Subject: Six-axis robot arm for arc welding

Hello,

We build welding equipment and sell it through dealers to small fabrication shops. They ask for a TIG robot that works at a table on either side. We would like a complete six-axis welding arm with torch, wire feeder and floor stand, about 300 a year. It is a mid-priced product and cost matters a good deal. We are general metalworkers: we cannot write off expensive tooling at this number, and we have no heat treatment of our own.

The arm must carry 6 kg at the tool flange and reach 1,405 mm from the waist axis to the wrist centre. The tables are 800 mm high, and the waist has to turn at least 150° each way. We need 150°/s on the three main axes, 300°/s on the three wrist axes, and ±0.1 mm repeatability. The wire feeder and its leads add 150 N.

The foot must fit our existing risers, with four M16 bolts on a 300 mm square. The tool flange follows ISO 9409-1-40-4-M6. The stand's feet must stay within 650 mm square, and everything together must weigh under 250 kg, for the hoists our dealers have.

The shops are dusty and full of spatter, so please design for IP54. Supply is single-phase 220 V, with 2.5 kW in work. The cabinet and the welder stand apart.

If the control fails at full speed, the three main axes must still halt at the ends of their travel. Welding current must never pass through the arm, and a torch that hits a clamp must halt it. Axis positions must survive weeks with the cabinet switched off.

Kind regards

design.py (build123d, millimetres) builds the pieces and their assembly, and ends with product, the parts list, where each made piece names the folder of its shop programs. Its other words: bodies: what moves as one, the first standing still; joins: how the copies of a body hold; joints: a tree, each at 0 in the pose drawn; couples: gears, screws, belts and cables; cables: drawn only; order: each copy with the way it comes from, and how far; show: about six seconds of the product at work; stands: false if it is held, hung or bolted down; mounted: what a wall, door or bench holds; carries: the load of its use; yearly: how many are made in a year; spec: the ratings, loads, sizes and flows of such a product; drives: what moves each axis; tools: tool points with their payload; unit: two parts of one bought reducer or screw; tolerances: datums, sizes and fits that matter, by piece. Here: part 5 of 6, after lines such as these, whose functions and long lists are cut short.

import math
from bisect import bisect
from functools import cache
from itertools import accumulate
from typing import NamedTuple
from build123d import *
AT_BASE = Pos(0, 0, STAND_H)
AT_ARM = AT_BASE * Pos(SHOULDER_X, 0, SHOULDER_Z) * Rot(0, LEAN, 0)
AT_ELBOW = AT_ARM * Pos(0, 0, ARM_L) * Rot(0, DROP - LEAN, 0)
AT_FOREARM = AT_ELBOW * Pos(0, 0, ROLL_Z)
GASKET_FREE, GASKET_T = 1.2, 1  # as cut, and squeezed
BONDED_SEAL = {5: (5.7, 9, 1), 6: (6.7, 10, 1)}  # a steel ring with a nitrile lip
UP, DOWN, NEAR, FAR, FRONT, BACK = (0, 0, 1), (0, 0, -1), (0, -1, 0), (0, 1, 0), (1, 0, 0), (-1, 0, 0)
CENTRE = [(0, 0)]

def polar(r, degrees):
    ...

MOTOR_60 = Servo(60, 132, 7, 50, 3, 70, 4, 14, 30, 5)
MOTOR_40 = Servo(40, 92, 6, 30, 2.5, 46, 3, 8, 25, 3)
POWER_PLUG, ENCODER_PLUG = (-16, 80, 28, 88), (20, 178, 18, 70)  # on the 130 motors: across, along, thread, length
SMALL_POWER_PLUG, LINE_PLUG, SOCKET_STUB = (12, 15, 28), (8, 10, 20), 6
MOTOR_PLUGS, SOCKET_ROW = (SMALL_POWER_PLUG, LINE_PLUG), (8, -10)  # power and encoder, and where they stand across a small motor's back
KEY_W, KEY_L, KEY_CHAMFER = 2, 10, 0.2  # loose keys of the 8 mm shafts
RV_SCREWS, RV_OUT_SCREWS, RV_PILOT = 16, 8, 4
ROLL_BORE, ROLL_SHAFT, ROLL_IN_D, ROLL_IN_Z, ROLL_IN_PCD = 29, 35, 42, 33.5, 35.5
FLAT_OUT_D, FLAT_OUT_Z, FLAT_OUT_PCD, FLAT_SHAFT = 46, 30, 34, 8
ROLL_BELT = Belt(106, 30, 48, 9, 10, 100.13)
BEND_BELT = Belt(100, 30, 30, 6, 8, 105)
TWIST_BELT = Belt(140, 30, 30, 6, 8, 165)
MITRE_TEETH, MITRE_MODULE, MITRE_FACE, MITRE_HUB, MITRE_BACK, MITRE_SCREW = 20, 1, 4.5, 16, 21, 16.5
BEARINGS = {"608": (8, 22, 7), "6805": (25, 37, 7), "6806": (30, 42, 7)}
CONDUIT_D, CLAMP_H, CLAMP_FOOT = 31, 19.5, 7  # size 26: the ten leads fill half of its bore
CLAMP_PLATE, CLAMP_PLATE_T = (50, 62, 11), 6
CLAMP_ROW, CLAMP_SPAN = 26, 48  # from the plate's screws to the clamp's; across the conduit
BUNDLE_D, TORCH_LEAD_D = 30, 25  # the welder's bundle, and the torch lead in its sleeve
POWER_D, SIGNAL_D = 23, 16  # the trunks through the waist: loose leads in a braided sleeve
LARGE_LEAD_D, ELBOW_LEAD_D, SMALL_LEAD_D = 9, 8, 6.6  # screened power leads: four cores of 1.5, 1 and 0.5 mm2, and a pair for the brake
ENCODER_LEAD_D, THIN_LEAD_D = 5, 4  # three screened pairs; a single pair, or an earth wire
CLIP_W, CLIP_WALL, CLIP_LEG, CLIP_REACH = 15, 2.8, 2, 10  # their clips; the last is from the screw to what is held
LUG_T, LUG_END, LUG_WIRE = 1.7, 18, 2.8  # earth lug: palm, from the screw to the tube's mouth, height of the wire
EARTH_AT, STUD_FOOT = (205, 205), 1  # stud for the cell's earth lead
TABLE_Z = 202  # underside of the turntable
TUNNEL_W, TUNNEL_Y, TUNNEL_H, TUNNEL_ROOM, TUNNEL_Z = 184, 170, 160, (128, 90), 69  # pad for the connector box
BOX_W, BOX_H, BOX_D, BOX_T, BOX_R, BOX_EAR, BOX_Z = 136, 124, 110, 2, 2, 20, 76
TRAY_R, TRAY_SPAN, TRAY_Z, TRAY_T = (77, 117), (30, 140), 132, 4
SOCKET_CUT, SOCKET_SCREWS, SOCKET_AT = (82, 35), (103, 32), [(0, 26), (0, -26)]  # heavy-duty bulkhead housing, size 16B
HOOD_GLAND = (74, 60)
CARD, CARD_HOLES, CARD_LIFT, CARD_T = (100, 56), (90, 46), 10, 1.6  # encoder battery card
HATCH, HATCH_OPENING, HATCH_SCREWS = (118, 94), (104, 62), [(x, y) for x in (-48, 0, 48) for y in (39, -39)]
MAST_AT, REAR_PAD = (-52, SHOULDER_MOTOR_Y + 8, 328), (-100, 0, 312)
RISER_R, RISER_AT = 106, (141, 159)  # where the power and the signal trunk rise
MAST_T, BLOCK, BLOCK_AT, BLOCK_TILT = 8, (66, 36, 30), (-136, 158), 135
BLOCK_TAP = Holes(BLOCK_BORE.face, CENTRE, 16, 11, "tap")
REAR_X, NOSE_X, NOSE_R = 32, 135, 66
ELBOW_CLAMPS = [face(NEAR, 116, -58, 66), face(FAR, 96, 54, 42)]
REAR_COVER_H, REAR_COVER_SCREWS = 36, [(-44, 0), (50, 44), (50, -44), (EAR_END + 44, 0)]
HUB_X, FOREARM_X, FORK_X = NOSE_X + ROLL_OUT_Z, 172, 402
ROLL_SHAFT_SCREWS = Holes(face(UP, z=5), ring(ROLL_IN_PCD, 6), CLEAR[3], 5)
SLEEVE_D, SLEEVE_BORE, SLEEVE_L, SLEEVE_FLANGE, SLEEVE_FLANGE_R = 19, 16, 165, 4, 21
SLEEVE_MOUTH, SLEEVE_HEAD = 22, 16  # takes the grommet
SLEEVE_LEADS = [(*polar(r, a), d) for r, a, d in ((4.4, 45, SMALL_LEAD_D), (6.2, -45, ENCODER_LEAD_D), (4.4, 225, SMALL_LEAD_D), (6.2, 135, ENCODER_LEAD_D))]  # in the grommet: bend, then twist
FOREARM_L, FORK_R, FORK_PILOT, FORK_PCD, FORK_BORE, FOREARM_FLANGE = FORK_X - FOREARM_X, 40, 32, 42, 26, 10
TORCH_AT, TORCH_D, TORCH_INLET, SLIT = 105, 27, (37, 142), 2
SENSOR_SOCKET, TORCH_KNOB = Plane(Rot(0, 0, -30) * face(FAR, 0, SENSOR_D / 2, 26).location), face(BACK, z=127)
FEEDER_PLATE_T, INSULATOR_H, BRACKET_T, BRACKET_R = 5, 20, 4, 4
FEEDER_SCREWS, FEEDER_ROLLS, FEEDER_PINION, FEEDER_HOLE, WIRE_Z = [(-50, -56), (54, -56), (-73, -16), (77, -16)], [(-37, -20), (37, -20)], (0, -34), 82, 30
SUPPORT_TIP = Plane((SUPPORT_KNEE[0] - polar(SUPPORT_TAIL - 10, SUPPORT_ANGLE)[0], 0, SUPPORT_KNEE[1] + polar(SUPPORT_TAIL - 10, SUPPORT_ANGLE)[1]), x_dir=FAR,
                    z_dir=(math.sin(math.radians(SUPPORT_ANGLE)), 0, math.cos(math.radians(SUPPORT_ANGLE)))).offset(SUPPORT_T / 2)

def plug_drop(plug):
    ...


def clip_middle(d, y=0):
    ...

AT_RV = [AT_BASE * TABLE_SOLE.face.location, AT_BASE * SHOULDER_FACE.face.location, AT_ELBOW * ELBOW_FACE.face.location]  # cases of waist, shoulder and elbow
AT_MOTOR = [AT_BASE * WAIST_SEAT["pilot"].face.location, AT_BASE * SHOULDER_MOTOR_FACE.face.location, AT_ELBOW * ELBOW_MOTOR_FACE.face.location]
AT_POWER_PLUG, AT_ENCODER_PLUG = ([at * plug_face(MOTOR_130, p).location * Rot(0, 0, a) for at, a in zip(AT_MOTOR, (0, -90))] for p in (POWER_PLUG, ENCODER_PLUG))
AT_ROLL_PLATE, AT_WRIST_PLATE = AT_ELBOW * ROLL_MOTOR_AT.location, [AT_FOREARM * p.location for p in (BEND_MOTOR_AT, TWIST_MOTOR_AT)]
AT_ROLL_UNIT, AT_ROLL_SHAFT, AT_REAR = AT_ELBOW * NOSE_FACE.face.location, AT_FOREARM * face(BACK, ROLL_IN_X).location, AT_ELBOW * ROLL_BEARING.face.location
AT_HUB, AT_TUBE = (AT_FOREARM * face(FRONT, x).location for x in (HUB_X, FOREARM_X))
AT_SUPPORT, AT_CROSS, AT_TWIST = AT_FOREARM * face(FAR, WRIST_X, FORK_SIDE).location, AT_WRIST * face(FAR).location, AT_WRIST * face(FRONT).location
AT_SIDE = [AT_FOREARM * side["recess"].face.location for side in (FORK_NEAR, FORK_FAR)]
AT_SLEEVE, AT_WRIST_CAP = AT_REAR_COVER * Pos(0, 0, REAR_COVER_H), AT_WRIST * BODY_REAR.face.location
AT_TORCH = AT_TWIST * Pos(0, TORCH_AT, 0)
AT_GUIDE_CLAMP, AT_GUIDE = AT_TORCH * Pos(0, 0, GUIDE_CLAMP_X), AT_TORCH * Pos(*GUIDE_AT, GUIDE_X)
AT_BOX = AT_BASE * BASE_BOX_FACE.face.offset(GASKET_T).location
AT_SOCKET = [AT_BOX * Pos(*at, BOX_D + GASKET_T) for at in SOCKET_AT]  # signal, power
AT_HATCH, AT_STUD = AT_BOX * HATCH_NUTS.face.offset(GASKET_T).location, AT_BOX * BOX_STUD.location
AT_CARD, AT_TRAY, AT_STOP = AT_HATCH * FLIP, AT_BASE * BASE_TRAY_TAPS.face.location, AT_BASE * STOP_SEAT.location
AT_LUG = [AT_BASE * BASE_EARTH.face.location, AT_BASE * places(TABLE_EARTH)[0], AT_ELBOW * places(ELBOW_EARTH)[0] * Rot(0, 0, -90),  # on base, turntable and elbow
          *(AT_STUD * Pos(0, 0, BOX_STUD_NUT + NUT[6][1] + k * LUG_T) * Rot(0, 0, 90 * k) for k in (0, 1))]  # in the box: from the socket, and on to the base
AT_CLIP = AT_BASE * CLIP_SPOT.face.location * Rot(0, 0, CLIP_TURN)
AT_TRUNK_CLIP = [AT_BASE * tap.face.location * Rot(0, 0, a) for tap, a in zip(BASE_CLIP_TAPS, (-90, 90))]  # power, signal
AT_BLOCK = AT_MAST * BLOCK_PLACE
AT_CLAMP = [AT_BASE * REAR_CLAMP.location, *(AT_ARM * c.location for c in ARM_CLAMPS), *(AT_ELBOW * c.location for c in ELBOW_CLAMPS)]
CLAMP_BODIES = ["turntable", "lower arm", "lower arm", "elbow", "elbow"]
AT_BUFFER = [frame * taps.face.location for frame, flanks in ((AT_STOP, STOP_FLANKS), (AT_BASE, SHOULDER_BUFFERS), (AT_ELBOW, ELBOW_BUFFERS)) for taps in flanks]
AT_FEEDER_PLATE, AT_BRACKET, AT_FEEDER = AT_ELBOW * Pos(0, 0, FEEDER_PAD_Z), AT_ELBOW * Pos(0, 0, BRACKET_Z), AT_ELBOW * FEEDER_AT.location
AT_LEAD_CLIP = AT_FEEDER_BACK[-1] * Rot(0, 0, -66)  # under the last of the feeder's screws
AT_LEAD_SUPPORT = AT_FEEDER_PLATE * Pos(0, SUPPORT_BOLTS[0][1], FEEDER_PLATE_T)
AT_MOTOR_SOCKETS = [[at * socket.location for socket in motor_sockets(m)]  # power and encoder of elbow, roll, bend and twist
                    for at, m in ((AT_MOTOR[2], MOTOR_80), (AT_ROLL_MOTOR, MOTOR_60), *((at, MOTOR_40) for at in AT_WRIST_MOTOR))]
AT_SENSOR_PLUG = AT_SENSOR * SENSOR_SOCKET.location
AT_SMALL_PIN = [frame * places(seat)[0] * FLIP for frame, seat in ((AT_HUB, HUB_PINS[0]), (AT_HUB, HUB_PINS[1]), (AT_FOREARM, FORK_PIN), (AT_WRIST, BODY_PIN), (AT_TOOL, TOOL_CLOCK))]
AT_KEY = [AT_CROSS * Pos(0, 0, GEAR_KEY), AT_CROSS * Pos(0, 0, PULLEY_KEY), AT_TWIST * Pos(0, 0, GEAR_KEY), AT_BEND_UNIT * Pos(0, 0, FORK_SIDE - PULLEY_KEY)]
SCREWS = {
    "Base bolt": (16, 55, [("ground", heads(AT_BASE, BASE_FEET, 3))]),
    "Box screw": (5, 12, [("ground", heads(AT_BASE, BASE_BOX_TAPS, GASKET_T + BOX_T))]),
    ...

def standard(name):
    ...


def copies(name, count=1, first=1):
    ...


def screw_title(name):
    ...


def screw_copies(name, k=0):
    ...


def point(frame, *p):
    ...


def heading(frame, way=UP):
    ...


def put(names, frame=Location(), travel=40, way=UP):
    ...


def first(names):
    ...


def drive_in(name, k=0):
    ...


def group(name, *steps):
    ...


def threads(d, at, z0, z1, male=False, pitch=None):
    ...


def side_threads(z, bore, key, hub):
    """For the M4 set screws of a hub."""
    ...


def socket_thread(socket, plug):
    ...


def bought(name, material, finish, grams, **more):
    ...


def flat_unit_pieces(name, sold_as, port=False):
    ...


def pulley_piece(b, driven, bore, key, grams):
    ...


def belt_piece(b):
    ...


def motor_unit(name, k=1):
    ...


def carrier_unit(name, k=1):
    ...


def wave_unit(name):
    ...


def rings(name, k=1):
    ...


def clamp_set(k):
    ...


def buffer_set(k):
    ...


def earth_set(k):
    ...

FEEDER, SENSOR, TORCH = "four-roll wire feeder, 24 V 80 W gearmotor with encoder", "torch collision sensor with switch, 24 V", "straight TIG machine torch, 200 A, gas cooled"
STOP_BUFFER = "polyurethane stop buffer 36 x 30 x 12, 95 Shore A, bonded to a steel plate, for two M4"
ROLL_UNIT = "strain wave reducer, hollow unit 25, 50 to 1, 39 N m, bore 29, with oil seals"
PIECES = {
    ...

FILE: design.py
    "Roll reducer input": bought(ROLL_UNIT, "alloy steel", "bright steel", 200, threads=threads(3, ROLL_SHAFT_SCREWS.at, -ROLL_IN_Z, 5.5 - ROLL_IN_Z)),
    **flat_unit_pieces("Bend", "strain wave reducer, flat unit 17, 80 to 1, 22 N m, with crossed roller bearing, oil seals and input shaft"),
    **flat_unit_pieces("Twist", "strain wave reducer, flat unit 17, 50 to 1, 16 N m, with crossed roller bearing, oil seals, centre port and long input shaft", port=True),
    "Roll motor pulley": pulley_piece(ROLL_BELT, False, MOTOR_60.shaft, MOTOR_60.key, 26), "Roll shaft pulley": pulley_piece(ROLL_BELT, True, BEARINGS["6805"][0], 0, 53),
    "Wrist pulley": pulley_piece(BEND_BELT, False, FLAT_SHAFT, MOTOR_40.key, 21), "Bend input pulley": pulley_piece(BEND_BELT, True, FLAT_SHAFT, KEY_W, 19),
    "Cross shaft pulley": pulley_piece(TWIST_BELT, True, FLAT_SHAFT, KEY_W, 19), "Shaft key": bought("parallel key DIN6885 A 2 x 2 x 10, steel C45", "steel C45", "bright steel", 0.3),
    "Roll belt": belt_piece(ROLL_BELT), "Bend belt": belt_piece(BEND_BELT), "Twist belt": belt_piece(TWIST_BELT),
    "Mitre gear": bought("hardened mitre bevel gear, module 1, 20 teeth, bore 8, keyway 2", "alloy steel", "blackened steel", 19, threads=side_threads(MITRE_SCREW, FLAT_SHAFT, KEY_W, MITRE_HUB)),
    **{f"{name} bearing {part} ring": {"bought": f"BEARING {size}"} for name, size in (("Roll", 6805), ("Small", 608)) for part in ("inner", "outer")},  # sealed, 2RS
    **{f"Support bearing {part} ring": bought("thin section bearing 30 x 42 x 7, radial, sealed 2RS, 2.9 kN", "bearing steel", "bright steel", 12) for part in ("inner", "outer")},
    "Large O-ring": {"bought": "ORING 145.2x3"}, "Elbow O-ring": {"bought": "ORING 106x2.5"}, "Wrist O-ring": {"bought": "ORING 32x2"},
    "Large lip seal": bought("rotary shaft seal 40 x 62 x 7, type A, nbr", "rubber", "black rubber", 26), "Elbow lip seal": bought("rotary shaft seal 30 x 47 x 7, type A, nbr", "rubber", "black rubber", 16),
    "Wrist lip seal": bought("rotary shaft seal 30 x 42 x 7, type A, nbr", "rubber", "black rubber", 10),
    "Waist V-ring": bought("V-ring seal VL-250, free bore 225, for a seat of 235 to 265, nbr", "rubber", "black rubber", 38),
    "Large dowel": bought("hardened and ground dowel pin 10 x 20, diamond head", "steel", "bright steel", 11), "Elbow dowel": bought("hardened and ground dowel pin 6 x 20, diamond head", "steel", "bright steel", 4),
    "Small dowel": bought("hardened and ground dowel pin 4 x 10, diamond head", "steel", "bright steel", 0.9), "Flange dowel": {"bought": "ISO2338 4x20"},
    "Insulating plug": bought("plain plug 13.5 x 11, silicone, 60 Shore A", "silicone", "white plastic", 1.8),
    "Tool dowel": {"bought": "ISO2338 6x14"}, "Gear spacer": bought("ground spacer ring 8 x 11 x 2", "steel", "bright steel", 0.7),
    "Gear shim": bought("shim ring 8 x 14 x 1, steel, DIN 988", "steel", "bright steel", 0.8),
    **{f"{name} gear seal": bought("bonded seal M{}, {} x {} x {}, nitrile".format(d, *BONDED_SEAL[d]), "steel", "zinc steel", 0.3) for name, d in (("Large", 6), ("Elbow", 5))},
    "Bore circlip": bought("bore circlip DIN 472 22 x 1, groove 23 x 1.1", "spring steel", "blackened steel", 1),
    "Earth stud": bought("weld stud M6 x 25, ISO 13918 PT, steel 4.8", "mild steel S235", "blackened steel", 4.6, threads=threads(6, CENTRE, STUD_FOOT, 25, True)),
    "Grease plug": bought("screw plug M10 with sealing ring", "steel", "zinc steel", 7, threads=threads(10, CENTRE, 0, -8, True)),
    "Stop buffer": bought(STOP_BUFFER, "TPU", "black plastic", 12), "Stop buffer plate": bought(STOP_BUFFER, "steel", "zinc steel", 16),
    **{name: bought(f"straight circular plug {sold_as}", "aluminium", "black paint", grams, threads=threads(plug[0], CENTRE, 1, SOCKET_STUB, pitch=1)) for name, plug, sold_as, grams in (
        ("Elbow motor plug", SMALL_POWER_PLUG, "M12, keyed, 6 pins, 630 V 16 A", 12), ("Small power plug", SMALL_POWER_PLUG, "M12, M-coded, 5 crimped pins and earth, 630 V 8 A", 12),
        ("Small plug", LINE_PLUG, "10 x 20, keyed, 8 pins, for an encoder, 30 V 1.5 A", 4), ("Sensor plug", LINE_PLUG, "10 x 20, keyed, 3 pins, 60 V 3 A", 4))},
    "Power plug": bought("angled circular plug M28, keyed, 7 pins, 25 A", "aluminium", "black paint", 150, threads=threads(POWER_PLUG[2], CENTRE, 8, 20, pitch=1.5)),
    "Encoder plug": bought("angled circular plug M18, keyed, 7 pins, 5 A", "aluminium", "black paint", 60, threads=threads(ENCODER_PLUG[2], CENTRE, 8, 20, pitch=1.5)),
    **{f"{name} {part}": bought(f"heavy-duty {part} 16B, keyed, with latch and four clip-in modules of 15 x 34, {pins}", "aluminium", "grey paint", 250)
       for name, pins in (("Power", "40 pins and earth, 500 V 16 A"), ("Signal", "68 pins, 10 A")) for part in ("socket", "cable plug")},
    "Harness grommet": bought("split clamping grommet 61 x 28 x 20 for cables of 23 and 16, nbr", "rubber", "black rubber", 24),
    "Harness liner": bought("self-adhesive wear tape, polyurethane, 0.5 x 176, cut to length", "TPU", "white plastic", 70, flexible=True),
    "Pedestal liner": bought("self-adhesive wear tape, polyurethane, 0.5 x 140, cut to length", "TPU", "white plastic", 29, flexible=True),
    "Sleeve grommet": bought("split sealing insert 22 x 12 for two cables of 6.6 and two of 5, nbr", "rubber", "black rubber", 4),
    **{f"{name} clip": bought(f"rubber-lined cable clamp DIN 3016, {d} mm, band 15, for M6", "steel", "black rubber", 20)
       for name, d in (("Bundle", BUNDLE_D), ("Torch lead", TORCH_LEAD_D), ("Power trunk", POWER_D), ("Signal trunk", SIGNAL_D))},
    "Socket nut": {"bought": "CLINCH M4"}, "Hatch nut": {"bought": "CLINCH M4"}, "Earth lug": bought("bare ring terminal 6 mm2, M6", "copper, tinned", "tin", 2.1),
    **{f"{name} washer": bought(f"hardened washer ISO 7092 M{d}, 300 HV", "steel", "blackened steel", grams) for name, d, grams in (("Shoulder", 12, 2.8), ("Elbow", 8, 1.5))},
    "Socket gasket": bought("flat gasket for bulkhead housing 16B, nbr", "rubber", "black rubber", 3),
    "Card standoff": bought("hexagon standoff M3 x 10", "brass", "brass", 1.6, threads=threads(3, CENTRE, 0, CARD_LIFT)),
    "Conduit clamp": bought("conduit clamp for corrugated conduit of size 26, 31 outside", "PA6", "black plastic", 16),
    "Conduit fitting": bought("wire conduit guide bush M16, bore 12, with bend guard", "steel", "bright steel", 54, threads=threads(16, CENTRE, 0, -8, True)),
    "Guide coupler": bought("crimp coupler for wire liner, 6 mm", "brass", "brass", 17), "Tie mount": bought("screw-on cable tie mount 22 x 20", "PA6", "grey plastic", 4),
    "Insulator": bought("standoff insulator 24 x 20, M6 brass inserts", "bakelite", "#3a3c40 plastic", 20, threads=threads(6, CENTRE, 0, 8.5) + threads(6, CENTRE, INSULATOR_H, INSULATOR_H - 8.5)),
    "Feeder frame": bought(FEEDER, "aluminium", "aluminium", 740, threads=threads(6, FEEDER_SCREWS, 0, 10)), "Feeder motor": bought(FEEDER, "steel", "black paint", 2300),
    "Feeder rolls": bought(FEEDER, "steel", "blackened steel", 650), "Feeder rear arm": bought(FEEDER, "aluminium", "aluminium", 200), "Feeder front arm": bought(FEEDER, "aluminium", "aluminium", 205),
    "Collision sensor body": bought(SENSOR, "aluminium", "aluminium", 380, threads=[socket_thread(SENSOR_SOCKET, LINE_PLUG)]), "Collision sensor boot": bought(SENSOR, "rubber", "black rubber", 12),
    "Collision sensor stem": bought(SENSOR, "steel", "bright steel", 150),
    "Torch handle": bought(TORCH, "PA6", "black plastic", 160), "Torch barrel": bought(TORCH, "brass", "bright steel", 380), "Torch nozzle": bought(TORCH, "ceramic", "#a8506e plastic", 30),
    "Torch electrode": bought(TORCH, "tungsten", "grey steel", 4),
    "Card sealing washer": bought("sealing washer 3 x 7 x 1, nbr", "rubber", "black rubber", 0.04),
    **{f"{name} lock washer": bought(f"wedge lock washer pair for M{d}, DIN 25201", "steel", "zinc steel", grams) for name, d, grams in (("Mast", 8, 1.6), ("Plate", 8, 1.6), ("Feeder", 6, 0.8), ("Earth", 6, 0.8), ("Clip", 6, 0.8), ("Trunk", 6, 0.8))},
    "Base washer": {"bought": "ISO7089 M16"}, "Disc washer": {"bought": "ISO7089 M6"}, "Base nut": {"bought": "ISO4032 M16"}, "Earth nut": {"bought": "ISO4032 M6"}, "Support nut": {"bought": "ISO4032 M6"},
    **{screw_title(name): {"bought": f"{standard(name)} M{d}x{length}", "finish": "blackened steel"} for name, (d, length, _) in SCREWS.items()},
}
FEEDER_UNIT = ["Feeder frame-1", "Feeder motor-1", "Feeder rolls-1", "Feeder rear arm-1", "Feeder front arm-1"]
SENSOR_UNIT = [f"Collision sensor {part}-1" for part in ("body", "boot", "stem")]
TORCH_UNIT = [f"Torch {part}-1" for part in ("handle", "barrel", "nozzle", "electrode")]

# The cycloid discs and crankshafts ride with their carriers, the feeder's rolls with its frame, and the sensor's sprung stem with its body
BODIES = {
    "ground": ["Stand top-1", "Base-1", "Waist V-ring-1", *carrier_unit("Large"), "Grease plug-7"],
    "turntable": ["Turntable-1", *copies("Large reducer case", 2), *copies("Large O-ring", 2), *copies("Large lip seal", 2), *motor_unit("Large")[:3], *motor_unit("Large", 2)[:3],
                  *copies("Power plug", 2), *copies("Encoder plug", 2), *copies("Grease plug", 4), *buffer_set(3), *buffer_set(4), "Harness grommet-1", "Bundle clip-1", "Clip lock washer-1", *earth_set(2),
                  "Conduit mast-1", *copies("Mast lock washer", 2), "Conduit block-1", "Conduit fitting-1", *clamp_set(1)],
    "lower arm": ["Lower arm-1", *carrier_unit("Large", 2), *carrier_unit("Elbow"), "Large dowel-2", "Elbow dowel-1", "Shoulder cap-1", "Elbow cap-1", *clamp_set(2), *clamp_set(3),
                  *copies("Shoulder washer", RV_OUT_SCREWS), *copies("Elbow washer", RV_OUT_SCREWS), *copies("Grease plug", 2, 8)],
    "elbow": ["Elbow housing-1", "Elbow reducer case-1", "Elbow O-ring-1", "Elbow lip seal-1", *motor_unit("Elbow")[:3], *copies("Grease plug", 2, 5), *buffer_set(5), *buffer_set(6), *clamp_set(4), *clamp_set(5),
              *earth_set(3), "Torch lead clip-1", "Elbow motor plug-1", "Small power plug-1", *copies("Small plug", 2), "Flange dowel-1",
              "Roll reducer housing-1", "Roll bearing outer ring-1", "Nose ring-1", "Roll motor plate-1", *motor_unit("Roll")[:3], "Roll belt-1", "Rear gasket-1", "Rear cover-1", "Cable sleeve-1",
              "Sleeve grommet-1", "Feeder plate-1", *copies("Insulator", 4), "Lead support-1", *copies("Support nut", 4), "Tie mount-1", "Feeder bracket-1", *FEEDER_UNIT,
              *copies("Plate lock washer", 4), *copies("Feeder lock washer", 4)],
    "forearm": ["Forearm-1", "Roll reducer output-1", "Forearm hub-1", "Wrist fork-1", *copies("Wrist motor plate", 2), *motor_unit("Wrist")[:3], *motor_unit("Wrist", 2)[:3], "Bend belt-1", "Twist belt-1",
                *copies("Side gasket", 2), *copies("Side cover", 2), "Bend reducer housing-1", "Support hub-1", "Bore circlip-1", "Support bearing inner ring-1", *copies("Small bearing outer ring", 2),
                *copies("Small dowel", 3), *copies("Small power plug", 2, 2), *copies("Small plug", 2, 3)],
    "wrist": ["Wrist body-1", "Bend reducer output-1", "Support bearing outer ring-1", "Small bearing outer ring-3", "Twist reducer housing-1", "Wrist nose-1", "Wrist cap-1",
              "Wrist lip seal-1", "Wrist O-ring-1", "Grease plug-10", "Small dowel-4", "Flange dowel-2"],
    "flange": ["Tool flange-1", "Twist reducer output-1", "Tool dowel-1", "Insulating disc-1", *copies("Disc washer", 4), *SENSOR_UNIT, "Torch arm-1", *TORCH_UNIT, "Guide clamp-1", "Wire guide-1", "Guide coupler-1",
               "Small dowel-5", *copies("Insulating plug", 4), "Sensor plug-1", "Grease plug-11"],
    "waist rotor": ["Large motor rotor-1", "Large input gear-1", "Large gear seal-1"], "shoulder rotor": ["Large motor rotor-2", "Large input gear-2", "Large gear seal-2"],
    "elbow rotor": ["Elbow motor rotor-1", "Elbow input gear-1", "Elbow gear seal-1"],
    "roll input": ["Roll reducer input-1", "Roll shaft-1", "Roll bearing inner ring-1", "Roll shaft pulley-1"], "roll rotor": ["Roll motor rotor-1", "Roll motor pulley-1"],
    "bend input": ["Bend reducer input-1", "Shaft key-4", "Bend input pulley-1"], "bend rotor": ["Wrist motor rotor-1", "Wrist pulley-1"],
    "twist input": ["Twist reducer input-1", "Small bearing inner ring-3", "Gear spacer-2", "Gear shim-2", "Shaft key-3", "Mitre gear-2"], "twist rotor": ["Wrist motor rotor-2", "Wrist pulley-2"],
    "cross shaft": ["Cross shaft-1", *copies("Small bearing inner ring", 2), "Gear spacer-1", "Gear shim-1", *copies("Shaft key", 2), "Mitre gear-1", "Cross shaft pulley-1"],
}
for screw_name, (_, _, screw_sets) in SCREWS.items():
    for index, (body_name, _) in enumerate(screw_sets):
        BODIES[body_name] += screw_copies(screw_name, index)


def reducer_steps(name, k, j, screw):
    """The O-ring goes on the spigot, and the reducer into its housing."""
    label = f"{name.lower()} reducer {k}"
    return [group(label, first([f"{name} reducer case-{k}", *carrier_unit(name, k)]), put(f"{name} O-ring-{k}", AT_RV[j], 25, DOWN)), put("@" + label, AT_RV[j], 45), drive_in(screw, k - 1)]


def motor_steps(name, k, j):
    """The input gear is keyed and screwed to the motor, which goes in through the lip seal."""
    label = f"{name.lower()} motor {k}"
    return [put(f"{name} lip seal-{k}", AT_MOTOR[j], 25),
            group(label, first(motor_unit(name, k)), put(f"{name} input gear-{k}", AT_MOTOR[j], 60, DOWN), put(f"{name} gear seal-{k}", AT_MOTOR[j], 90, DOWN),
                  {**drive_in(f"{name} gear screw", k - 1), "travel": 110}),
            put("@" + label, AT_MOTOR[j], 170), drive_in(f"{name} motor screw", k - 1)]


def clamp_steps(k):
    return [put(f"Clamp plate-{k + 1}", AT_CLAMP[k], 55), drive_in("Clamp plate screw", k), put(f"Conduit clamp-{k + 1}", AT_CLAMP[k], 55), drive_in("Clamp screw", k)]


def earth_steps(k, travel=20):
    return [*(put(name, AT_LUG[k], travel) for name in earth_set(k + 1)), {**drive_in("Earth screw", k), "travel": travel + 15}]


def buffer_steps(k):
    return [step for j in (2 * k, 2 * k + 1) for step in (put(buffer_set(j + 1), AT_BUFFER[j], 15), drive_in("Buffer screw", j))]


def dowel_step(k):
    return put(f"Small dowel-{k + 1}", AT_SMALL_PIN[k], 30, DOWN)


def key_step(k):
    return put(f"Shaft key-{k + 1}", AT_KEY[k], 5, FRONT)


def plug_step(k):
    return put([f"Small power plug-{k}" if k else "Elbow motor plug-1", f"Small plug-{k + 1}"], AT_MOTOR_SOCKETS[k][0], SOCKET_STUB + 1)


def hang(belt):
    """The loose belt is hung on its motor's pulley. It goes in with the motor, over the open end of the driven pulley; the plate is pulled back to tension it, and then screwed down."""
    return {"put": [belt], "in_place": "wound"}


def wrist_motor_steps(k, belt):
    label = f"wrist motor {k + 1}"
    return [group(label, first(motor_unit("Wrist", k + 1)), put(f"Wrist motor plate-{k + 1}", AT_WRIST_PLATE[k], 30), drive_in("Wrist motor screw", k),
                  put(f"Wrist pulley-{k + 1}", AT_WRIST_PLATE[k], 20), drive_in("Wrist pulley set screw", 2 * k), hang(belt)),
            put("@" + label, AT_WRIST_PLATE[k], 125), drive_in("Motor plate screw", k + 1)]


ORDER = [
    first(copies("Stand foot", 4)), put(copies("Stand leg", 4)), *(put([f"Stand rail-{k}", f"Stand rail-{k + 2}"], travel=460 if k < 5 else 70) for k in (1, 2, 5, 6)), put("Stand top-1"),
    put("Earth stud-1"), put("Earth nut-1"),
    group("waist", first("Turntable-1"), put("Harness grommet-1", way=DOWN), *reducer_steps("Large", 1, 0, "Large case screw"),
          group("base", first("Base-1"), put("Waist V-ring-1"), put("Large dowel-1"), {"put": ["Harness liner-1", "Pedestal liner-1"], "in_place": "wound"},
                put("Cable tray-1", travel=90), {**drive_in("Tray screw"), "travel": 80},
                group("waist stop", first("Stop block-1"), *buffer_steps(0)), put("@waist stop", travel=70), drive_in("Stop block screw")),
          put("@base", travel=70, way=DOWN), {**drive_in("Large carrier screw"), "travel": 180}),
    put("@waist"), put(copies("Base washer", 4)), drive_in("Base bolt"), put(copies("Base nut", 4), travel=90, way=DOWN), put("Grease plug-7", travel=190, way=DOWN),
    *reducer_steps("Large", 2, 1, "Large case screw"), *motor_steps("Large", 1, 0), *motor_steps("Large", 2, 1), *buffer_steps(1),
    put(copies("Grease plug", 2), way=BACK, travel=20), put(copies("Grease plug", 2, 3), way=FAR, travel=20),
    put("Bundle clip-1", AT_CLIP), put("Clip lock washer-1", AT_CLIP), drive_in("Clip screw"), *earth_steps(1),
    put([*copies("Power plug", 2), *copies("Encoder plug", 2)], way=BACK, travel=25), *clamp_steps(0),
    group("mast", first("Conduit mast-1"), put("Conduit block-1", AT_BLOCK), drive_in("Block screw"), put("Conduit fitting-1", AT_BLOCK, 20, FRONT)), put("@mast", way=FAR, travel=10),
    put(copies("Mast lock washer", 2), way=FAR, travel=10), drive_in("Mast screw"),
    group("lower arm", first("Lower arm-1"), put(["Large dowel-2", "Elbow dowel-1"], way=FAR)), put("@lower arm", way=NEAR),
    put(copies("Shoulder washer", RV_OUT_SCREWS), way=NEAR, travel=70), drive_in("Large carrier screw", 1),
    group("elbow", first("Elbow housing-1"), *reducer_steps("Elbow", 1, 2, "Elbow case screw"), *motor_steps("Elbow", 1, 2), put(copies("Grease plug", 2, 5), way=FAR, travel=20),
          *earth_steps(2), *buffer_steps(2), *clamp_steps(3), *clamp_steps(4), plug_step(0), drive_in("Accessory screw"),
          group("roll unit", first(wave_unit("Roll")), put("Roll shaft-1", AT_ROLL_SHAFT, 10), drive_in("Roll shaft screw")), put("@roll unit", AT_ROLL_UNIT, 140),
          put("Flange dowel-1", AT_ROLL_UNIT, 30), put("Nose ring-1", AT_ROLL_UNIT, 30), put(rings("Roll"), AT_REAR, 45),
          drive_in("Nose ring screw"), put("Roll shaft pulley-1", AT_REAR, 30),  # the unit finds its place in the pilot's play before its screws are drawn
          *(put(name, at, 8) for name, at in zip(screw_copies("Roll pulley set screw", 1), SCREWS["Roll pulley set screw"][2][1][1])),
          group("roll motor", first(motor_unit("Roll")), put("Roll motor plate-1", AT_REAR, 35), drive_in("Roll motor screw"), put("Roll motor pulley-1", AT_REAR, 30), drive_in("Roll pulley set screw"),
                hang("Roll belt-1")),
          put("@roll motor", AT_REAR, 160), drive_in("Motor plate screw"), plug_step(1),
          put("Rear gasket-1", AT_REAR), put("Rear cover-1", AT_REAR), drive_in("Rear cover screw"), put("Cable sleeve-1", AT_REAR, SLEEVE_L + 10), drive_in("Sleeve screw"), put("Sleeve grommet-1", AT_REAR, 20)),
    put("@elbow", way=FAR), put(copies("Elbow washer", RV_OUT_SCREWS), way=NEAR, travel=70), drive_in("Elbow carrier screw"),
    put(copies("Grease plug", 2, 8), way=NEAR, travel=100), put(["Shoulder cap-1", "Elbow cap-1"], way=NEAR, travel=60), drive_in("Cap screw"), drive_in("Cap screw", 1), *clamp_steps(1), *clamp_steps(2),
    group("hub", first("Forearm hub-1"), dowel_step(0), dowel_step(1)), put("@hub", AT_HUB, 20), drive_in("Hub screw"),
    group("wrist", first("Wrist fork-1"), dowel_step(2), put("Forearm-1", AT_HUB, 20, DOWN), {**drive_in("Fork screw"), "travel": FOREARM_L + 15},
          group("wrist body", first("Wrist body-1"), dowel_step(3)), put("@wrist body", AT_FOREARM, 110, FRONT),
          put(wave_unit("Bend"), AT_SIDE[0], 40), drive_in("Cheek screw"), {**drive_in("Bend output screw"), "travel": 90},
          put(rings("Support"), AT_CROSS, 35), put("Wrist lip seal-1", AT_CROSS, 30),
          group("cross shaft", first("Cross shaft-1"), put(rings("Small"), AT_CROSS, 30, DOWN), put(rings("Small", 2), AT_CROSS, 30), put("Support hub-1", AT_CROSS, 55),
                put("Bore circlip-1", AT_CROSS, 20, DOWN), put("Gear spacer-1", AT_CROSS, 20, DOWN), put("Gear shim-1", AT_CROSS, 20, DOWN), key_step(0), key_step(1),
                put("Mitre gear-1", AT_CROSS, 20, DOWN), drive_in("Mitre set screw"), put("Cross shaft pulley-1", AT_CROSS, 20), drive_in("Wrist pulley set screw", 3)),
          put("@cross shaft", AT_CROSS, 55), drive_in("Cheek screw", 1),
          group("twist unit", first(wave_unit("Twist")), put(rings("Small", 3), AT_TWIST, 30, DOWN),  # the input shaft stands on an 8 mm anvil, which reaches it through the open centre port
                put("Grease plug-11", AT_TWIST, 15), put("Gear spacer-2", AT_TWIST, 20, DOWN), put("Gear shim-2", AT_TWIST, 20, DOWN), key_step(2),
                put("Mitre gear-2", AT_TWIST, 20, DOWN), drive_in("Mitre set screw", 1)),
          put("@twist unit", AT_TWIST, 55),  # on flange sealant, as the bend unit and the support hub are
          put("Flange dowel-2", AT_TWIST, 40), put("Wrist nose-1", AT_TWIST, 40), drive_in("Wrist nose screw"),
          group("tool flange", first("Tool flange-1"), dowel_step(4)), put("@tool flange", AT_TWIST, 30), drive_in("Tool flange screw"),
          group("wrist cap", first("Wrist cap-1"), put("Wrist O-ring-1", AT_WRIST_CAP, 8, DOWN)), put("@wrist cap", AT_WRIST_CAP, 10), drive_in("Wrist cap screw"), put("Grease plug-10", AT_WRIST_CAP, 10),
          key_step(3), put("Bend input pulley-1", AT_SIDE[0], 20), drive_in("Wrist pulley set screw", 1), *wrist_motor_steps(0, "Bend belt-1"), *wrist_motor_steps(1, "Twist belt-1")),
    put("@wrist", AT_HUB, 20), *(put(name, AT_TUBE, 25) for name in screw_copies("Forearm screw")), plug_step(2), plug_step(3),

    *(step for k, at in enumerate(AT_SIDE) for step in (put(f"Side gasket-{k + 1}", at, 25), put(f"Side cover-{k + 1}", at, 25), drive_in("Side cover screw", k))),
    *earth_steps(0), put(["Power trunk clip-1", "Signal trunk clip-1"], travel=100, way=FAR), put(copies("Trunk lock washer", 2), travel=100, way=FAR), {**drive_in("Trunk clip screw"), "travel": 115},
    group("box", first("Connector box-1"), put(copies("Socket nut", 8), AT_BOX, 10, DOWN), put(copies("Hatch nut", len(HATCH_SCREWS)), AT_HATCH, 10, DOWN),
          *(put(name, AT_STUD, 30) for name in ("Earth stud-2", "Earth nut-2", "Earth lug-4", "Earth lug-5", "Earth lock washer-4", "Earth nut-3"))),
    put("Box gasket-1", AT_BOX), put("@box", AT_BOX), drive_in("Box screw"),
    put(copies("Socket gasket", 2), AT_BOX), put(["Power socket-1", "Signal socket-1"], AT_BOX, 30), drive_in("Socket screw"),  # the trunks' slack lets their modules be clipped in outside the box
    group("hatch", first("Battery card-1"), put(copies("Card standoff", 4), AT_CARD, 10, DOWN), drive_in("Card screw"), put("Battery hatch-1", AT_HATCH, 10),
          put(copies("Card sealing washer", 4), AT_HATCH, 10), drive_in("Card screw", 1)),
    put("Hatch gasket-1", AT_HATCH), put("@hatch", AT_HATCH, 50), drive_in("Hatch screw"), put(["Power cable plug-1", "Signal cable plug-1"], AT_BOX),
    group("feeder plate", first("Feeder plate-1"), put(copies("Insulator", 4), AT_ELBOW), drive_in("Insulator screw"), put("Lead support-1", AT_ELBOW), drive_in("Support screw"),
          put(copies("Support nut", 4), AT_ELBOW, 20, DOWN), put("Tie mount-1", AT_LEAD_SUPPORT * SUPPORT_TIP.location, 15), drive_in("Tie mount screw")),
    put("@feeder plate", AT_ELBOW), put(copies("Plate lock washer", 4), AT_ELBOW, 10), drive_in("Feeder plate screw"), put("Feeder bracket-1", AT_ELBOW), drive_in("Insulator screw", 1),
    put(FEEDER_UNIT, AT_FEEDER, 210), put("Torch lead clip-1", AT_LEAD_CLIP), put(copies("Feeder lock washer", 4), AT_FEEDER, 10, DOWN), drive_in("Feeder screw"),
    put("Tool dowel-1", AT_TWIST, 15), put("Insulating disc-1", AT_TWIST, 15), put(copies("Disc washer", 4), AT_TWIST, 25), drive_in("Disc screw"),
    put(copies("Insulating plug", 4), AT_TWIST, 15), put(SENSOR_UNIT, AT_TWIST, 15), drive_in("Sensor screw"), put("Sensor plug-1", AT_SENSOR_PLUG, SOCKET_STUB + 1),
    put("Torch arm-1", AT_TWIST, 30), drive_in("Stem set screw"), drive_in("Pinch screw"), put(TORCH_UNIT, AT_TWIST, 210, DOWN), drive_in("Pinch screw", 1),
    group("wire guide", first("Wire guide-1"), put("Guide clamp-1", AT_TWIST, 110, DOWN), drive_in("Guide set screw"), put("Guide coupler-1", AT_TWIST, 15, DOWN)),
    put("@wire guide", AT_TWIST, 240), drive_in("Pinch screw", 2),
]


def station(body, frame, at, way=None):
    return body, Vector(point(frame, *at)), way and Vector(heading(frame, way)).normalized()


def on(body, frame, *path):
    """Stations of a cable on one body: points, or (point, direction)."""
    return [station(body, frame, *(p if len(p) == 2 else (p,))) for p in path]


def cable(d, finish, stations):
    """Where no direction is given, the cable runs as its neighbours lie."""
    at = [s[1] for s in stations]
    ways = [s[2] or ((at[min(k + 1, len(at) - 1)] - at[k]) / max((at[min(k + 1, len(at) - 1)] - at[k]).length ** 2, 1) + (at[k] - at[max(k - 1, 0)]) / max((at[k] - at[max(k - 1, 0)]).length ** 2, 1))
            for k, s in enumerate(stations)]
    return {"d": d, "finish": finish, "through": [[s[0], [round(v, 1) for v in s[1]], [round(v, 3) for v in way.normalized()]] for s, way in zip(stations, ways)]}


def through_clamp(k, way=FRONT):
    return [station(CLAMP_BODIES[k], AT_CLAMP[k], (CLAMP_ROW, 0, CLAMP_PLATE_T + CLAMP_H), way)]


def into_plug(frame, plug):
    return on("turntable", frame, ((plug_drop(plug) + 4, 0, plug[3]), BACK), ((plug_drop(plug), 0, plug[3]), BACK))


def round_waist(body, r, z, angles, sense):
    return on(body, AT_BASE, *(((*polar(r, a), z), (*polar(1, a + 90 * sense), 0)) for a in angles))


TRUNK_BIGHT = [[((-42, 168, 98), NEAR), ((-31, 129, 97), (0.5, -0.85, 0))], [((-44, 163, 46), NEAR)]]  # power, signal
TRUNK_FALL = [[((82, 72, 88), (0.6, -0.75, -0.3)), ((107, 22, 52), (0.1, -0.75, -0.65))], [((76, 62, 33), (0.5, -0.85, -0.2))]]


def waist_loop(k, d, r):
    """From a socket in a slack bight through its clip and down to the floor of the base, back overhead in a loop that rolls as the waist turns, along the tray, and up through the turntable."""
    z, low, high, turn_at, riser = BOX_Z - SOCKET_AT[1 - k][1], 14 + d / 2, TRAY_Z + TRAY_T + d / 2, -30, polar(RISER_R, RISER_AT[k])
    clip = [station("ground", AT_TRUNK_CLIP[k], clip_middle(d, y * (2 * k - 1)), (NEAR, FAR)[1 - k]) for y in (CLIP_W / 3, -CLIP_W / 3)]
    loop_r = (high - low) / 2
    loop = [(turn_at - math.degrees(loop_r * s / r), low + loop_r * (1 - c), c, s) for c, s in (polar(1, a) for a in (45, 90, 135))]
    return (on("ground", AT_BASE, ((0, TUNNEL_Y + BOX_D - 18, z), NEAR), *TRUNK_BIGHT[k]) + clip + on("ground", AT_BASE, *TRUNK_FALL[k]) + round_waist("ground", r, low, (0, turn_at)[1 - k:], -1)
            + on("ground", AT_BASE, *(((*polar(r, a), up), (*polar(c, a - 90), s)) for a, up, c, s in loop)) + round_waist("ground", r, high, (turn_at, 0, TRAY_SPAN[0], 70), 1)
            + round_waist("turntable", r, high, (RISER_AT[k] - 32,), 1) + on("turntable", AT_BASE, ((*riser, TABLE_Z + 2), UP), ((*riser, TABLE_Z + 20), UP)) + trunk_fork(k))


def trunk_fork(k):
    return on("turntable", AT_BASE, ((*polar(RISER_R + 12, RISER_AT[k]), 262), (*polar(0.4, RISER_AT[k]), 1)))


def floor_loop(dr, z):
    """The welder's lines lie on the floor in a loop, which gives them half a metre to follow the arm"""
    return on("ground", Location(), ((-860 - dr, -250, z), NEAR), ((-860 - dr, -520, z), NEAR), ((-740, -640 - dr, z), FRONT), ((-620 + dr, -520, z), FAR), ((-620 + dr, -430, z), FAR),
              ((-500, -310 - dr, z), FRONT), (-400, -310 - dr, z + 50))


POWER_FORK, SIGNAL_FORK = trunk_fork(0), trunk_fork(1)
CONDUIT_START = (REAR_PAD[0] - CLAMP_PLATE_T - CLAMP_H, -20, REAR_PAD[2])
CONDUIT_END = ELBOW_CLAMPS[1].from_local_coords((CLAMP_ROW - 20, 0, CLAMP_PLATE_T + CLAMP_H))
FLOOR_RUN = [on("ground", Location(), ((-560, y, d / 2), FRONT), (-400, y, d / 2 + 50)) for y, d in ((60, POWER_D), (20, SIGNAL_D))]
BUNDLE_CLIP, BUNDLE_END = (on("turntable", AT_CLIP, (clip_middle(BUNDLE_D, y), NEAR)) for y in (0, -14))
FITTING_END = on("turntable", AT_BLOCK * BLOCK_TAP.face.location, ((0, 0, 52), UP))
SLEEVE_START, TORCH_LEAD_START = on("elbow", AT_ELBOW, ((-240, 14, 276), (1, 0, 0.55))), on("elbow", AT_ELBOW, ((200, 40, 294), (1, 0, -0.6)))
LEAD_CLIP = on("elbow", AT_LEAD_CLIP, (clip_middle(TORCH_LEAD_D), FAR))
SERVICE_COIL = [((-20 + polar(48, a)[0], -96 + a / 45, 480 + polar(48, a)[1]), (-polar(1, a)[1], 0, polar(1, a)[0])) for a in range(0, 361, 90)]  # pulls in as the shoulder leans
CARD_SLACK = [((-10, 0, 72), BACK), ((-56, 0, 40), DOWN), ((-24, 0, 10), FRONT), ((16, 4, 34), UP), ((-6, 8, 58), (-1, 0.2, 0.4))]  # lets the hatch come 200 out of the box
EARTH_SLACK = [((-30, -46, 10), BACK), ((-58, -50, 38), UP), ((-10, -53, 80), FRONT), ((32, -52, 50), DOWN), ((36, -48, 18), DOWN)]  # lets the lugs be screwed on before the box is
FORK_WAYS = [[((450, -7, -24), (0.9, -0.4, -0.3)), ((473, -11, -30), FRONT), ((497, 8, -19), (0.1, 0.8, 0.6)), ((496, 36, -10), (0.15, 1, 0.15))],  # in the order of the sleeve's leads
             [((445, -2, 27), (0.9, -0.4, 0.1)), ((474, -11, 27), FRONT), ((495, 8, 17), (0, 0.8, -0.6)), ((496, 32, 10), (0, 1, -0.1))],
             [((450, 5, 24), (0.9, 0.4, 0.3)), ((482, 14, 29), (1, -0.15, 0)), ((502, -4, 20), (0.1, -0.85, -0.5)), ((506, -44, -4), (-0.5, -0.8, -0.3))],
             [((444, 1, -27), (0.9, 0.4, -0.1)), ((486, 12, -27), FRONT), ((508, -9, -20), (0, -0.8, 0.6)), ((504, -29, -6), (0.1, -1, 0.3))]]
LEAD, CONDUIT, EARTH = "black rubber", "#4a5560 plastic", "#9fb62e plastic"


def from_conduit(dy, dz):
    return on("elbow", AT_ELBOW, (tuple(CONDUIT_END + (0, dy, dz)), BACK))


def at_lug(body, k, way=BACK):
    return on(body, AT_LUG[k], ((LUG_END, 0, LUG_WIRE), way))


def arch(dy):
    """The free arch from the mast to the elbow."""
    return on("turntable", AT_BASE, ((-354, 73 + dy, 660), (-1, 0, 1.1)), (-424, 73 + dy, 738), (-454, 73 + dy, 820), (-418, 70 + dy, 900), (-305, 60 + dy, 993)) + on("elbow", AT_ELBOW, (-386, 20 + dy, 146))


def out_of(body, frame, plug=LINE_PLUG):
    return on(body, frame, ((0, 0, plug[2]), DOWN))


def wrist_lead(k):
    """Round the elbow's rear, through the sleeve in the hollow roll axis, past the twist motor, and between both motors to a plug on the back of one."""
    dy, dz, d = SLEEVE_LEADS[k][0], -SLEEVE_LEADS[k][1], SLEEVE_LEADS[k][2]
    mouth, inside = REAR_X - GASKET_T - REAR_COVER_H - SLEEVE_HEAD, (0.8 * dy, 0.8 * dz)
    return cable(d, LEAD, from_conduit(dy - 3, dz + 3) + on("elbow", AT_ELBOW, ((50, 74 + dy, 55 + dz), BACK), ((-6, 66 + dy, 62 + dz), (-1, -0.3, 0.3)), ((-56 - dy, 30 + dy, 98 + dz), (0, -1, 1)))
                 + on("elbow", AT_FOREARM, ((mouth, dy, dz), FRONT), ((mouth + 10, dy, dz), FRONT), ((mouth + 24, *inside), FRONT), ((HUB_X + 4, *inside), FRONT))
                 + on("forearm", AT_FOREARM, ((FORK_X + 4, *inside), FRONT), *FORK_WAYS[k]) + out_of("forearm", AT_MOTOR_SOCKETS[2 + k // 2][k % 2], MOTOR_PLUGS[k % 2]))


def over_arch(dy):
    """From the bundle's end to the torch lead's sleeve."""
    return (BUNDLE_END + on("turntable", AT_BASE, (-72, -92 + dy, 374), (-129, -79 + dy, 407), (-190 + dy, -36, 424), (-205 + dy, 50, 454), (-227, 114 + dy, 501), (-262, 104 + dy, 562)) + arch(22 + dy)
            + on("elbow", AT_ELBOW, (-281, 14 + dy, 252)) + SLEEVE_START)


# Supply, all from the cabinet through the two keyed sockets:
#   six servo drivers, 3 x 220 V, peak 25 A (waist, shoulder), 13 A (elbow), 5 A (roll), 3 A (bend, twist): power socket
#   brakes, 24 V 3.2 A in all, one output of the safety relay each, two cores beside the motor's phases: power socket
#   encoders, 5 V 0.9 A in all and a data pair to each driver; collision switch, 24 V 10 mA, to the stop input: signal socket, trunk, conduit and a screened lead of its own
#   encoder memory, 3.6 V, 1 mA at most, from the battery card into the signal trunk
#   Cores: 1.5 mm2 for waist and shoulder, whose phases take two pins each; 1 mm2 for the elbow; 0.5 mm2 for roll, wrist and brakes.
#   Plugs: power M28 or M12, encoders M18 or M8 with 8 pins, collision switch M8 with 3 pins; none goes onto a socket of another rail.
#   The drivers and their fuses are in the cabinet; the stop buttons on cabinet and pendant drop their torque and the brakes' supply.
#   Earth runs from the power socket to the box's stud and the base, in trunk and conduit to the turntable and the elbow, and as a core of each power lead to its motor.
#   Welding current, 200 A in 35 mm2, gas in a hose of its own, and the feeder's 24 V 3.5 A and encoder come from the welder in the thick bundle.
# Waist and shoulder take their leads off the trunks; the rest run in the grey conduit to the elbow, and part there.
CABLES = [
    cable(POWER_D, LEAD, waist_loop(0, POWER_D, 108)), cable(SIGNAL_D, LEAD, waist_loop(1, SIGNAL_D, 87.5)),
    cable(17, LEAD, POWER_FORK + on("turntable", AT_BASE, (-112, 58, 306), (CONDUIT_START, NEAR)) + through_clamp(0)),
    cable(13, LEAD, SIGNAL_FORK + on("turntable", AT_BASE, (-124, 24, 300), (CONDUIT_START, NEAR)) + through_clamp(0)),
    cable(LARGE_LEAD_D, LEAD, POWER_FORK + on("turntable", AT_BASE, (-126, 66, 300), (-154, 10, 345)) + into_plug(AT_POWER_PLUG[0], POWER_PLUG)),
    cable(6, LEAD, SIGNAL_FORK + on("turntable", AT_BASE, (-140, 44, 330), (-136, 24, 420)) + into_plug(AT_ENCODER_PLUG[0], ENCODER_PLUG)),
    cable(LARGE_LEAD_D, LEAD, POWER_FORK + on("turntable", AT_BASE, (-84, 108, 300), (-30, 146, 318)) + into_plug(AT_POWER_PLUG[1], POWER_PLUG)),
    cable(6, LEAD, SIGNAL_FORK + on("turntable", AT_BASE, (-122, 70, 292), (-88, 126, 296), (-10, 226, 305)) + into_plug(AT_ENCODER_PLUG[1], ENCODER_PLUG)),
    cable(CONDUIT_D, CONDUIT, on("turntable", AT_BASE, (CONDUIT_START, NEAR)) + through_clamp(0) + on("turntable", AT_BASE, (-147, -106, 270), (-144, -122, 226), (-44, -204, 206), (12, -216, 239))
          + on("lower arm", AT_ARM, ((-30, -222, -110), (0, 0, 1)), (-26, -196, 10)) + through_clamp(1, BACK) + on("lower arm", AT_ARM, ((-29, -174, 128), (-0.1, 0.2, 1)), (-46, -160, 300), (-42, -160, 440))
          + through_clamp(2) + on("lower arm", AT_ARM, (-42, -199, 597), (-19, -200, 654)) + on("elbow", AT_ELBOW, (38, -149, 107), (76, -103, 95)) + through_clamp(3)
          + on("elbow", AT_ELBOW, (208, -42, 49), (206, 32, 36)) + through_clamp(4, BACK) + from_conduit(0, 0)),
    cable(ELBOW_LEAD_D, LEAD, from_conduit(6, -4) + on("elbow", AT_ELBOW, (40, 88, 58), ((-19, 97, 71), BACK)) + out_of("elbow", AT_MOTOR_SOCKETS[0][0], SMALL_POWER_PLUG)),
    cable(ENCODER_LEAD_D, LEAD, from_conduit(8, 2) + on("elbow", AT_ELBOW, (50, 104, 52), (-16, 168, 62)) + out_of("elbow", AT_MOTOR_SOCKETS[0][1])),
    *(cable(d, LEAD, from_conduit(dy, 7) + on("elbow", AT_ELBOW, ((67, 106 + dy, 66), (0, 1, 0.4)), ((96, 132 + dy, 82), FRONT), ((145, 103 + dy, 80), (1, -0.2, 0.1))) + out_of("elbow", at, plug))
      for d, dy, at, plug in zip((SMALL_LEAD_D, ENCODER_LEAD_D), (-7, 7), AT_MOTOR_SOCKETS[1], MOTOR_PLUGS)),
    *map(wrist_lead, range(len(SLEEVE_LEADS))),
    cable(THIN_LEAD_D, LEAD, from_conduit(2, -8) + on("elbow", AT_ELBOW, ((80, 98, 36), (0, 1, 0.2)), ((104, 120, 46), FRONT), (166, 116, 66), (196, 104, 130), (176, 100, 200), (166, 84, 268),
                                                      ((204, 62, 292), (1, -0.2, -0.5)), (292, 52, 240), (379, 40, 199), (448, 30, 188)) + on("forearm", AT_FOREARM, (544, 18, 60), (650, 18, 82))
          + on("flange", AT_TWIST, (18, 112, -40), (22, 126, 40), (38, 108, 110), (38, 70, 149)) + out_of("flange", AT_SENSOR_PLUG)),
    cable(THIN_LEAD_D, LEAD, on("ground", AT_CARD, ((0, 0, CARD_LIFT + CARD_T + 8), UP)) + on("ground", AT_BOX, *CARD_SLACK) + on("ground", AT_SOCKET[0], ((-26, 0, -20), UP))),
    cable(THIN_LEAD_D, EARTH, on("ground", AT_SOCKET[1], ((-26, -8, -20), DOWN)) + on("ground", AT_BOX, ((-15, -39, 77), (1, -0.35, -0.15)), ((37, -48, 71), (0.4, 0, -1))) + at_lug("ground", 3)),
    cable(THIN_LEAD_D, EARTH, at_lug("ground", 4, FRONT) + on("ground", AT_BOX, *EARTH_SLACK) + at_lug("ground", 0)),
    cable(THIN_LEAD_D, EARTH, POWER_FORK + on("turntable", AT_BASE, (-104, 62, 298)) + at_lug("turntable", 1)),
    cable(THIN_LEAD_D, EARTH, from_conduit(-7, -4) + on("elbow", AT_ELBOW, (68, 58, 38)) + at_lug("elbow", 2)),
    # from the cabinet
    cable(POWER_D, LEAD, FLOOR_RUN[0] + on("ground", AT_BASE, (-300, 150, -140), (-256, 320, 20)) + on("ground", AT_SOCKET[1], ((-HOOD_GLAND[0], 0, HOOD_GLAND[1]), FRONT))),
    cable(SIGNAL_D, LEAD, FLOOR_RUN[1] + on("ground", AT_BASE, (-310, 110, -100), (-262, 316, 70)) + on("ground", AT_SOCKET[0], ((-HOOD_GLAND[0], 0, HOOD_GLAND[1]), FRONT))),
    # from the welder: the bundle, and what leaves it for the torch and the feeder
    cable(BUNDLE_D, LEAD, floor_loop(0, BUNDLE_D / 2) + on("ground", AT_BASE, (-300, -306, -330), (-270, -300, -111), (-251, -290, -10), (-174, -215, 165)) + on("turntable", AT_BASE, (-144, -164, 222)) + BUNDLE_CLIP + BUNDLE_END),
    cable(12, LEAD, over_arch(0)), cable(6, LEAD, over_arch(10)),
    cable(TORCH_LEAD_D, LEAD, SLEEVE_START + on("elbow", AT_ELBOW, (-150, 16, 316), ((-45, 30, 354), (1, 0, 0.15)), ((50, 30, 358), (1, 0, -0.1))) + LEAD_CLIP + TORCH_LEAD_START),
    cable(20, LEAD, LEAD_CLIP + TORCH_LEAD_START + on("elbow", AT_ELBOW, (292, 35, 240), (379, 20, 199), (448, 10, 188)) + on("forearm", AT_FOREARM, (544, 0, 60), (650, 0, 82))
          + on("flange", AT_TWIST, (0, 112, -40), (0, 140, 40)) + on("flange", AT_TORCH, ((0, *TORCH_INLET), UP))),
    cable(8, LEAD, BUNDLE_END + on("turntable", AT_BASE, (-36, -92, 384), *SERVICE_COIL) + on("lower arm", AT_ARM, (-104, -92, 190), (-84, -92, 320), (-86, -68, 520))
          + on("elbow", AT_ELBOW, (-96, -60, 41), (-116, -30, 153), (-132, 8, 240), (-104, 52, 290)) + on("elbow", AT_FEEDER, ((-38, FEEDER_PINION[1], -60), FRONT))),
    # filler wire: the conduit, which slides through its block and bend guard as the arm reaches out, and the liner to the torch
    cable(11, LEAD, floor_loop(-24, 5.5) + on("ground", AT_BASE, (-304, -282, -330), (-276, -276, -111), (-258, -266, -10), (-186, -192, 165))
          + on("turntable", AT_BASE, (-174, -104, 262), (-166, -44, 322), (-162, 30, 364), (-142, 68, 414)) + on("turntable", AT_BLOCK, ((-BLOCK[0] / 2, 0, BLOCK[2] / 2), FRONT))
          + FITTING_END + arch(0) + on("elbow", AT_ELBOW, (-281, 0, 246), (-170, -16, 306)) + on("elbow", AT_FEEDER, ((-102, 0, WIRE_Z), FRONT))),
    cable(20, LEAD, FITTING_END + arch(0)[:1]),
    cable(11, LEAD, on("elbow", AT_FEEDER, ((170, 0, WIRE_Z), FRONT)) + on("elbow", AT_ELBOW, (367, -20, 356), (516, -20, 400), (636, -20, 431))
          + on("flange", AT_TWIST, (-20, 174, -231), (-20, 201, -143), (-26, 176, -50), (-30, 126, 36)) + on("flange", AT_GUIDE, ((0, 0, -22), UP))),
]

IN_LINE = 0.025  # the zone in which a seat's axis lies, about the seat that it is cut with
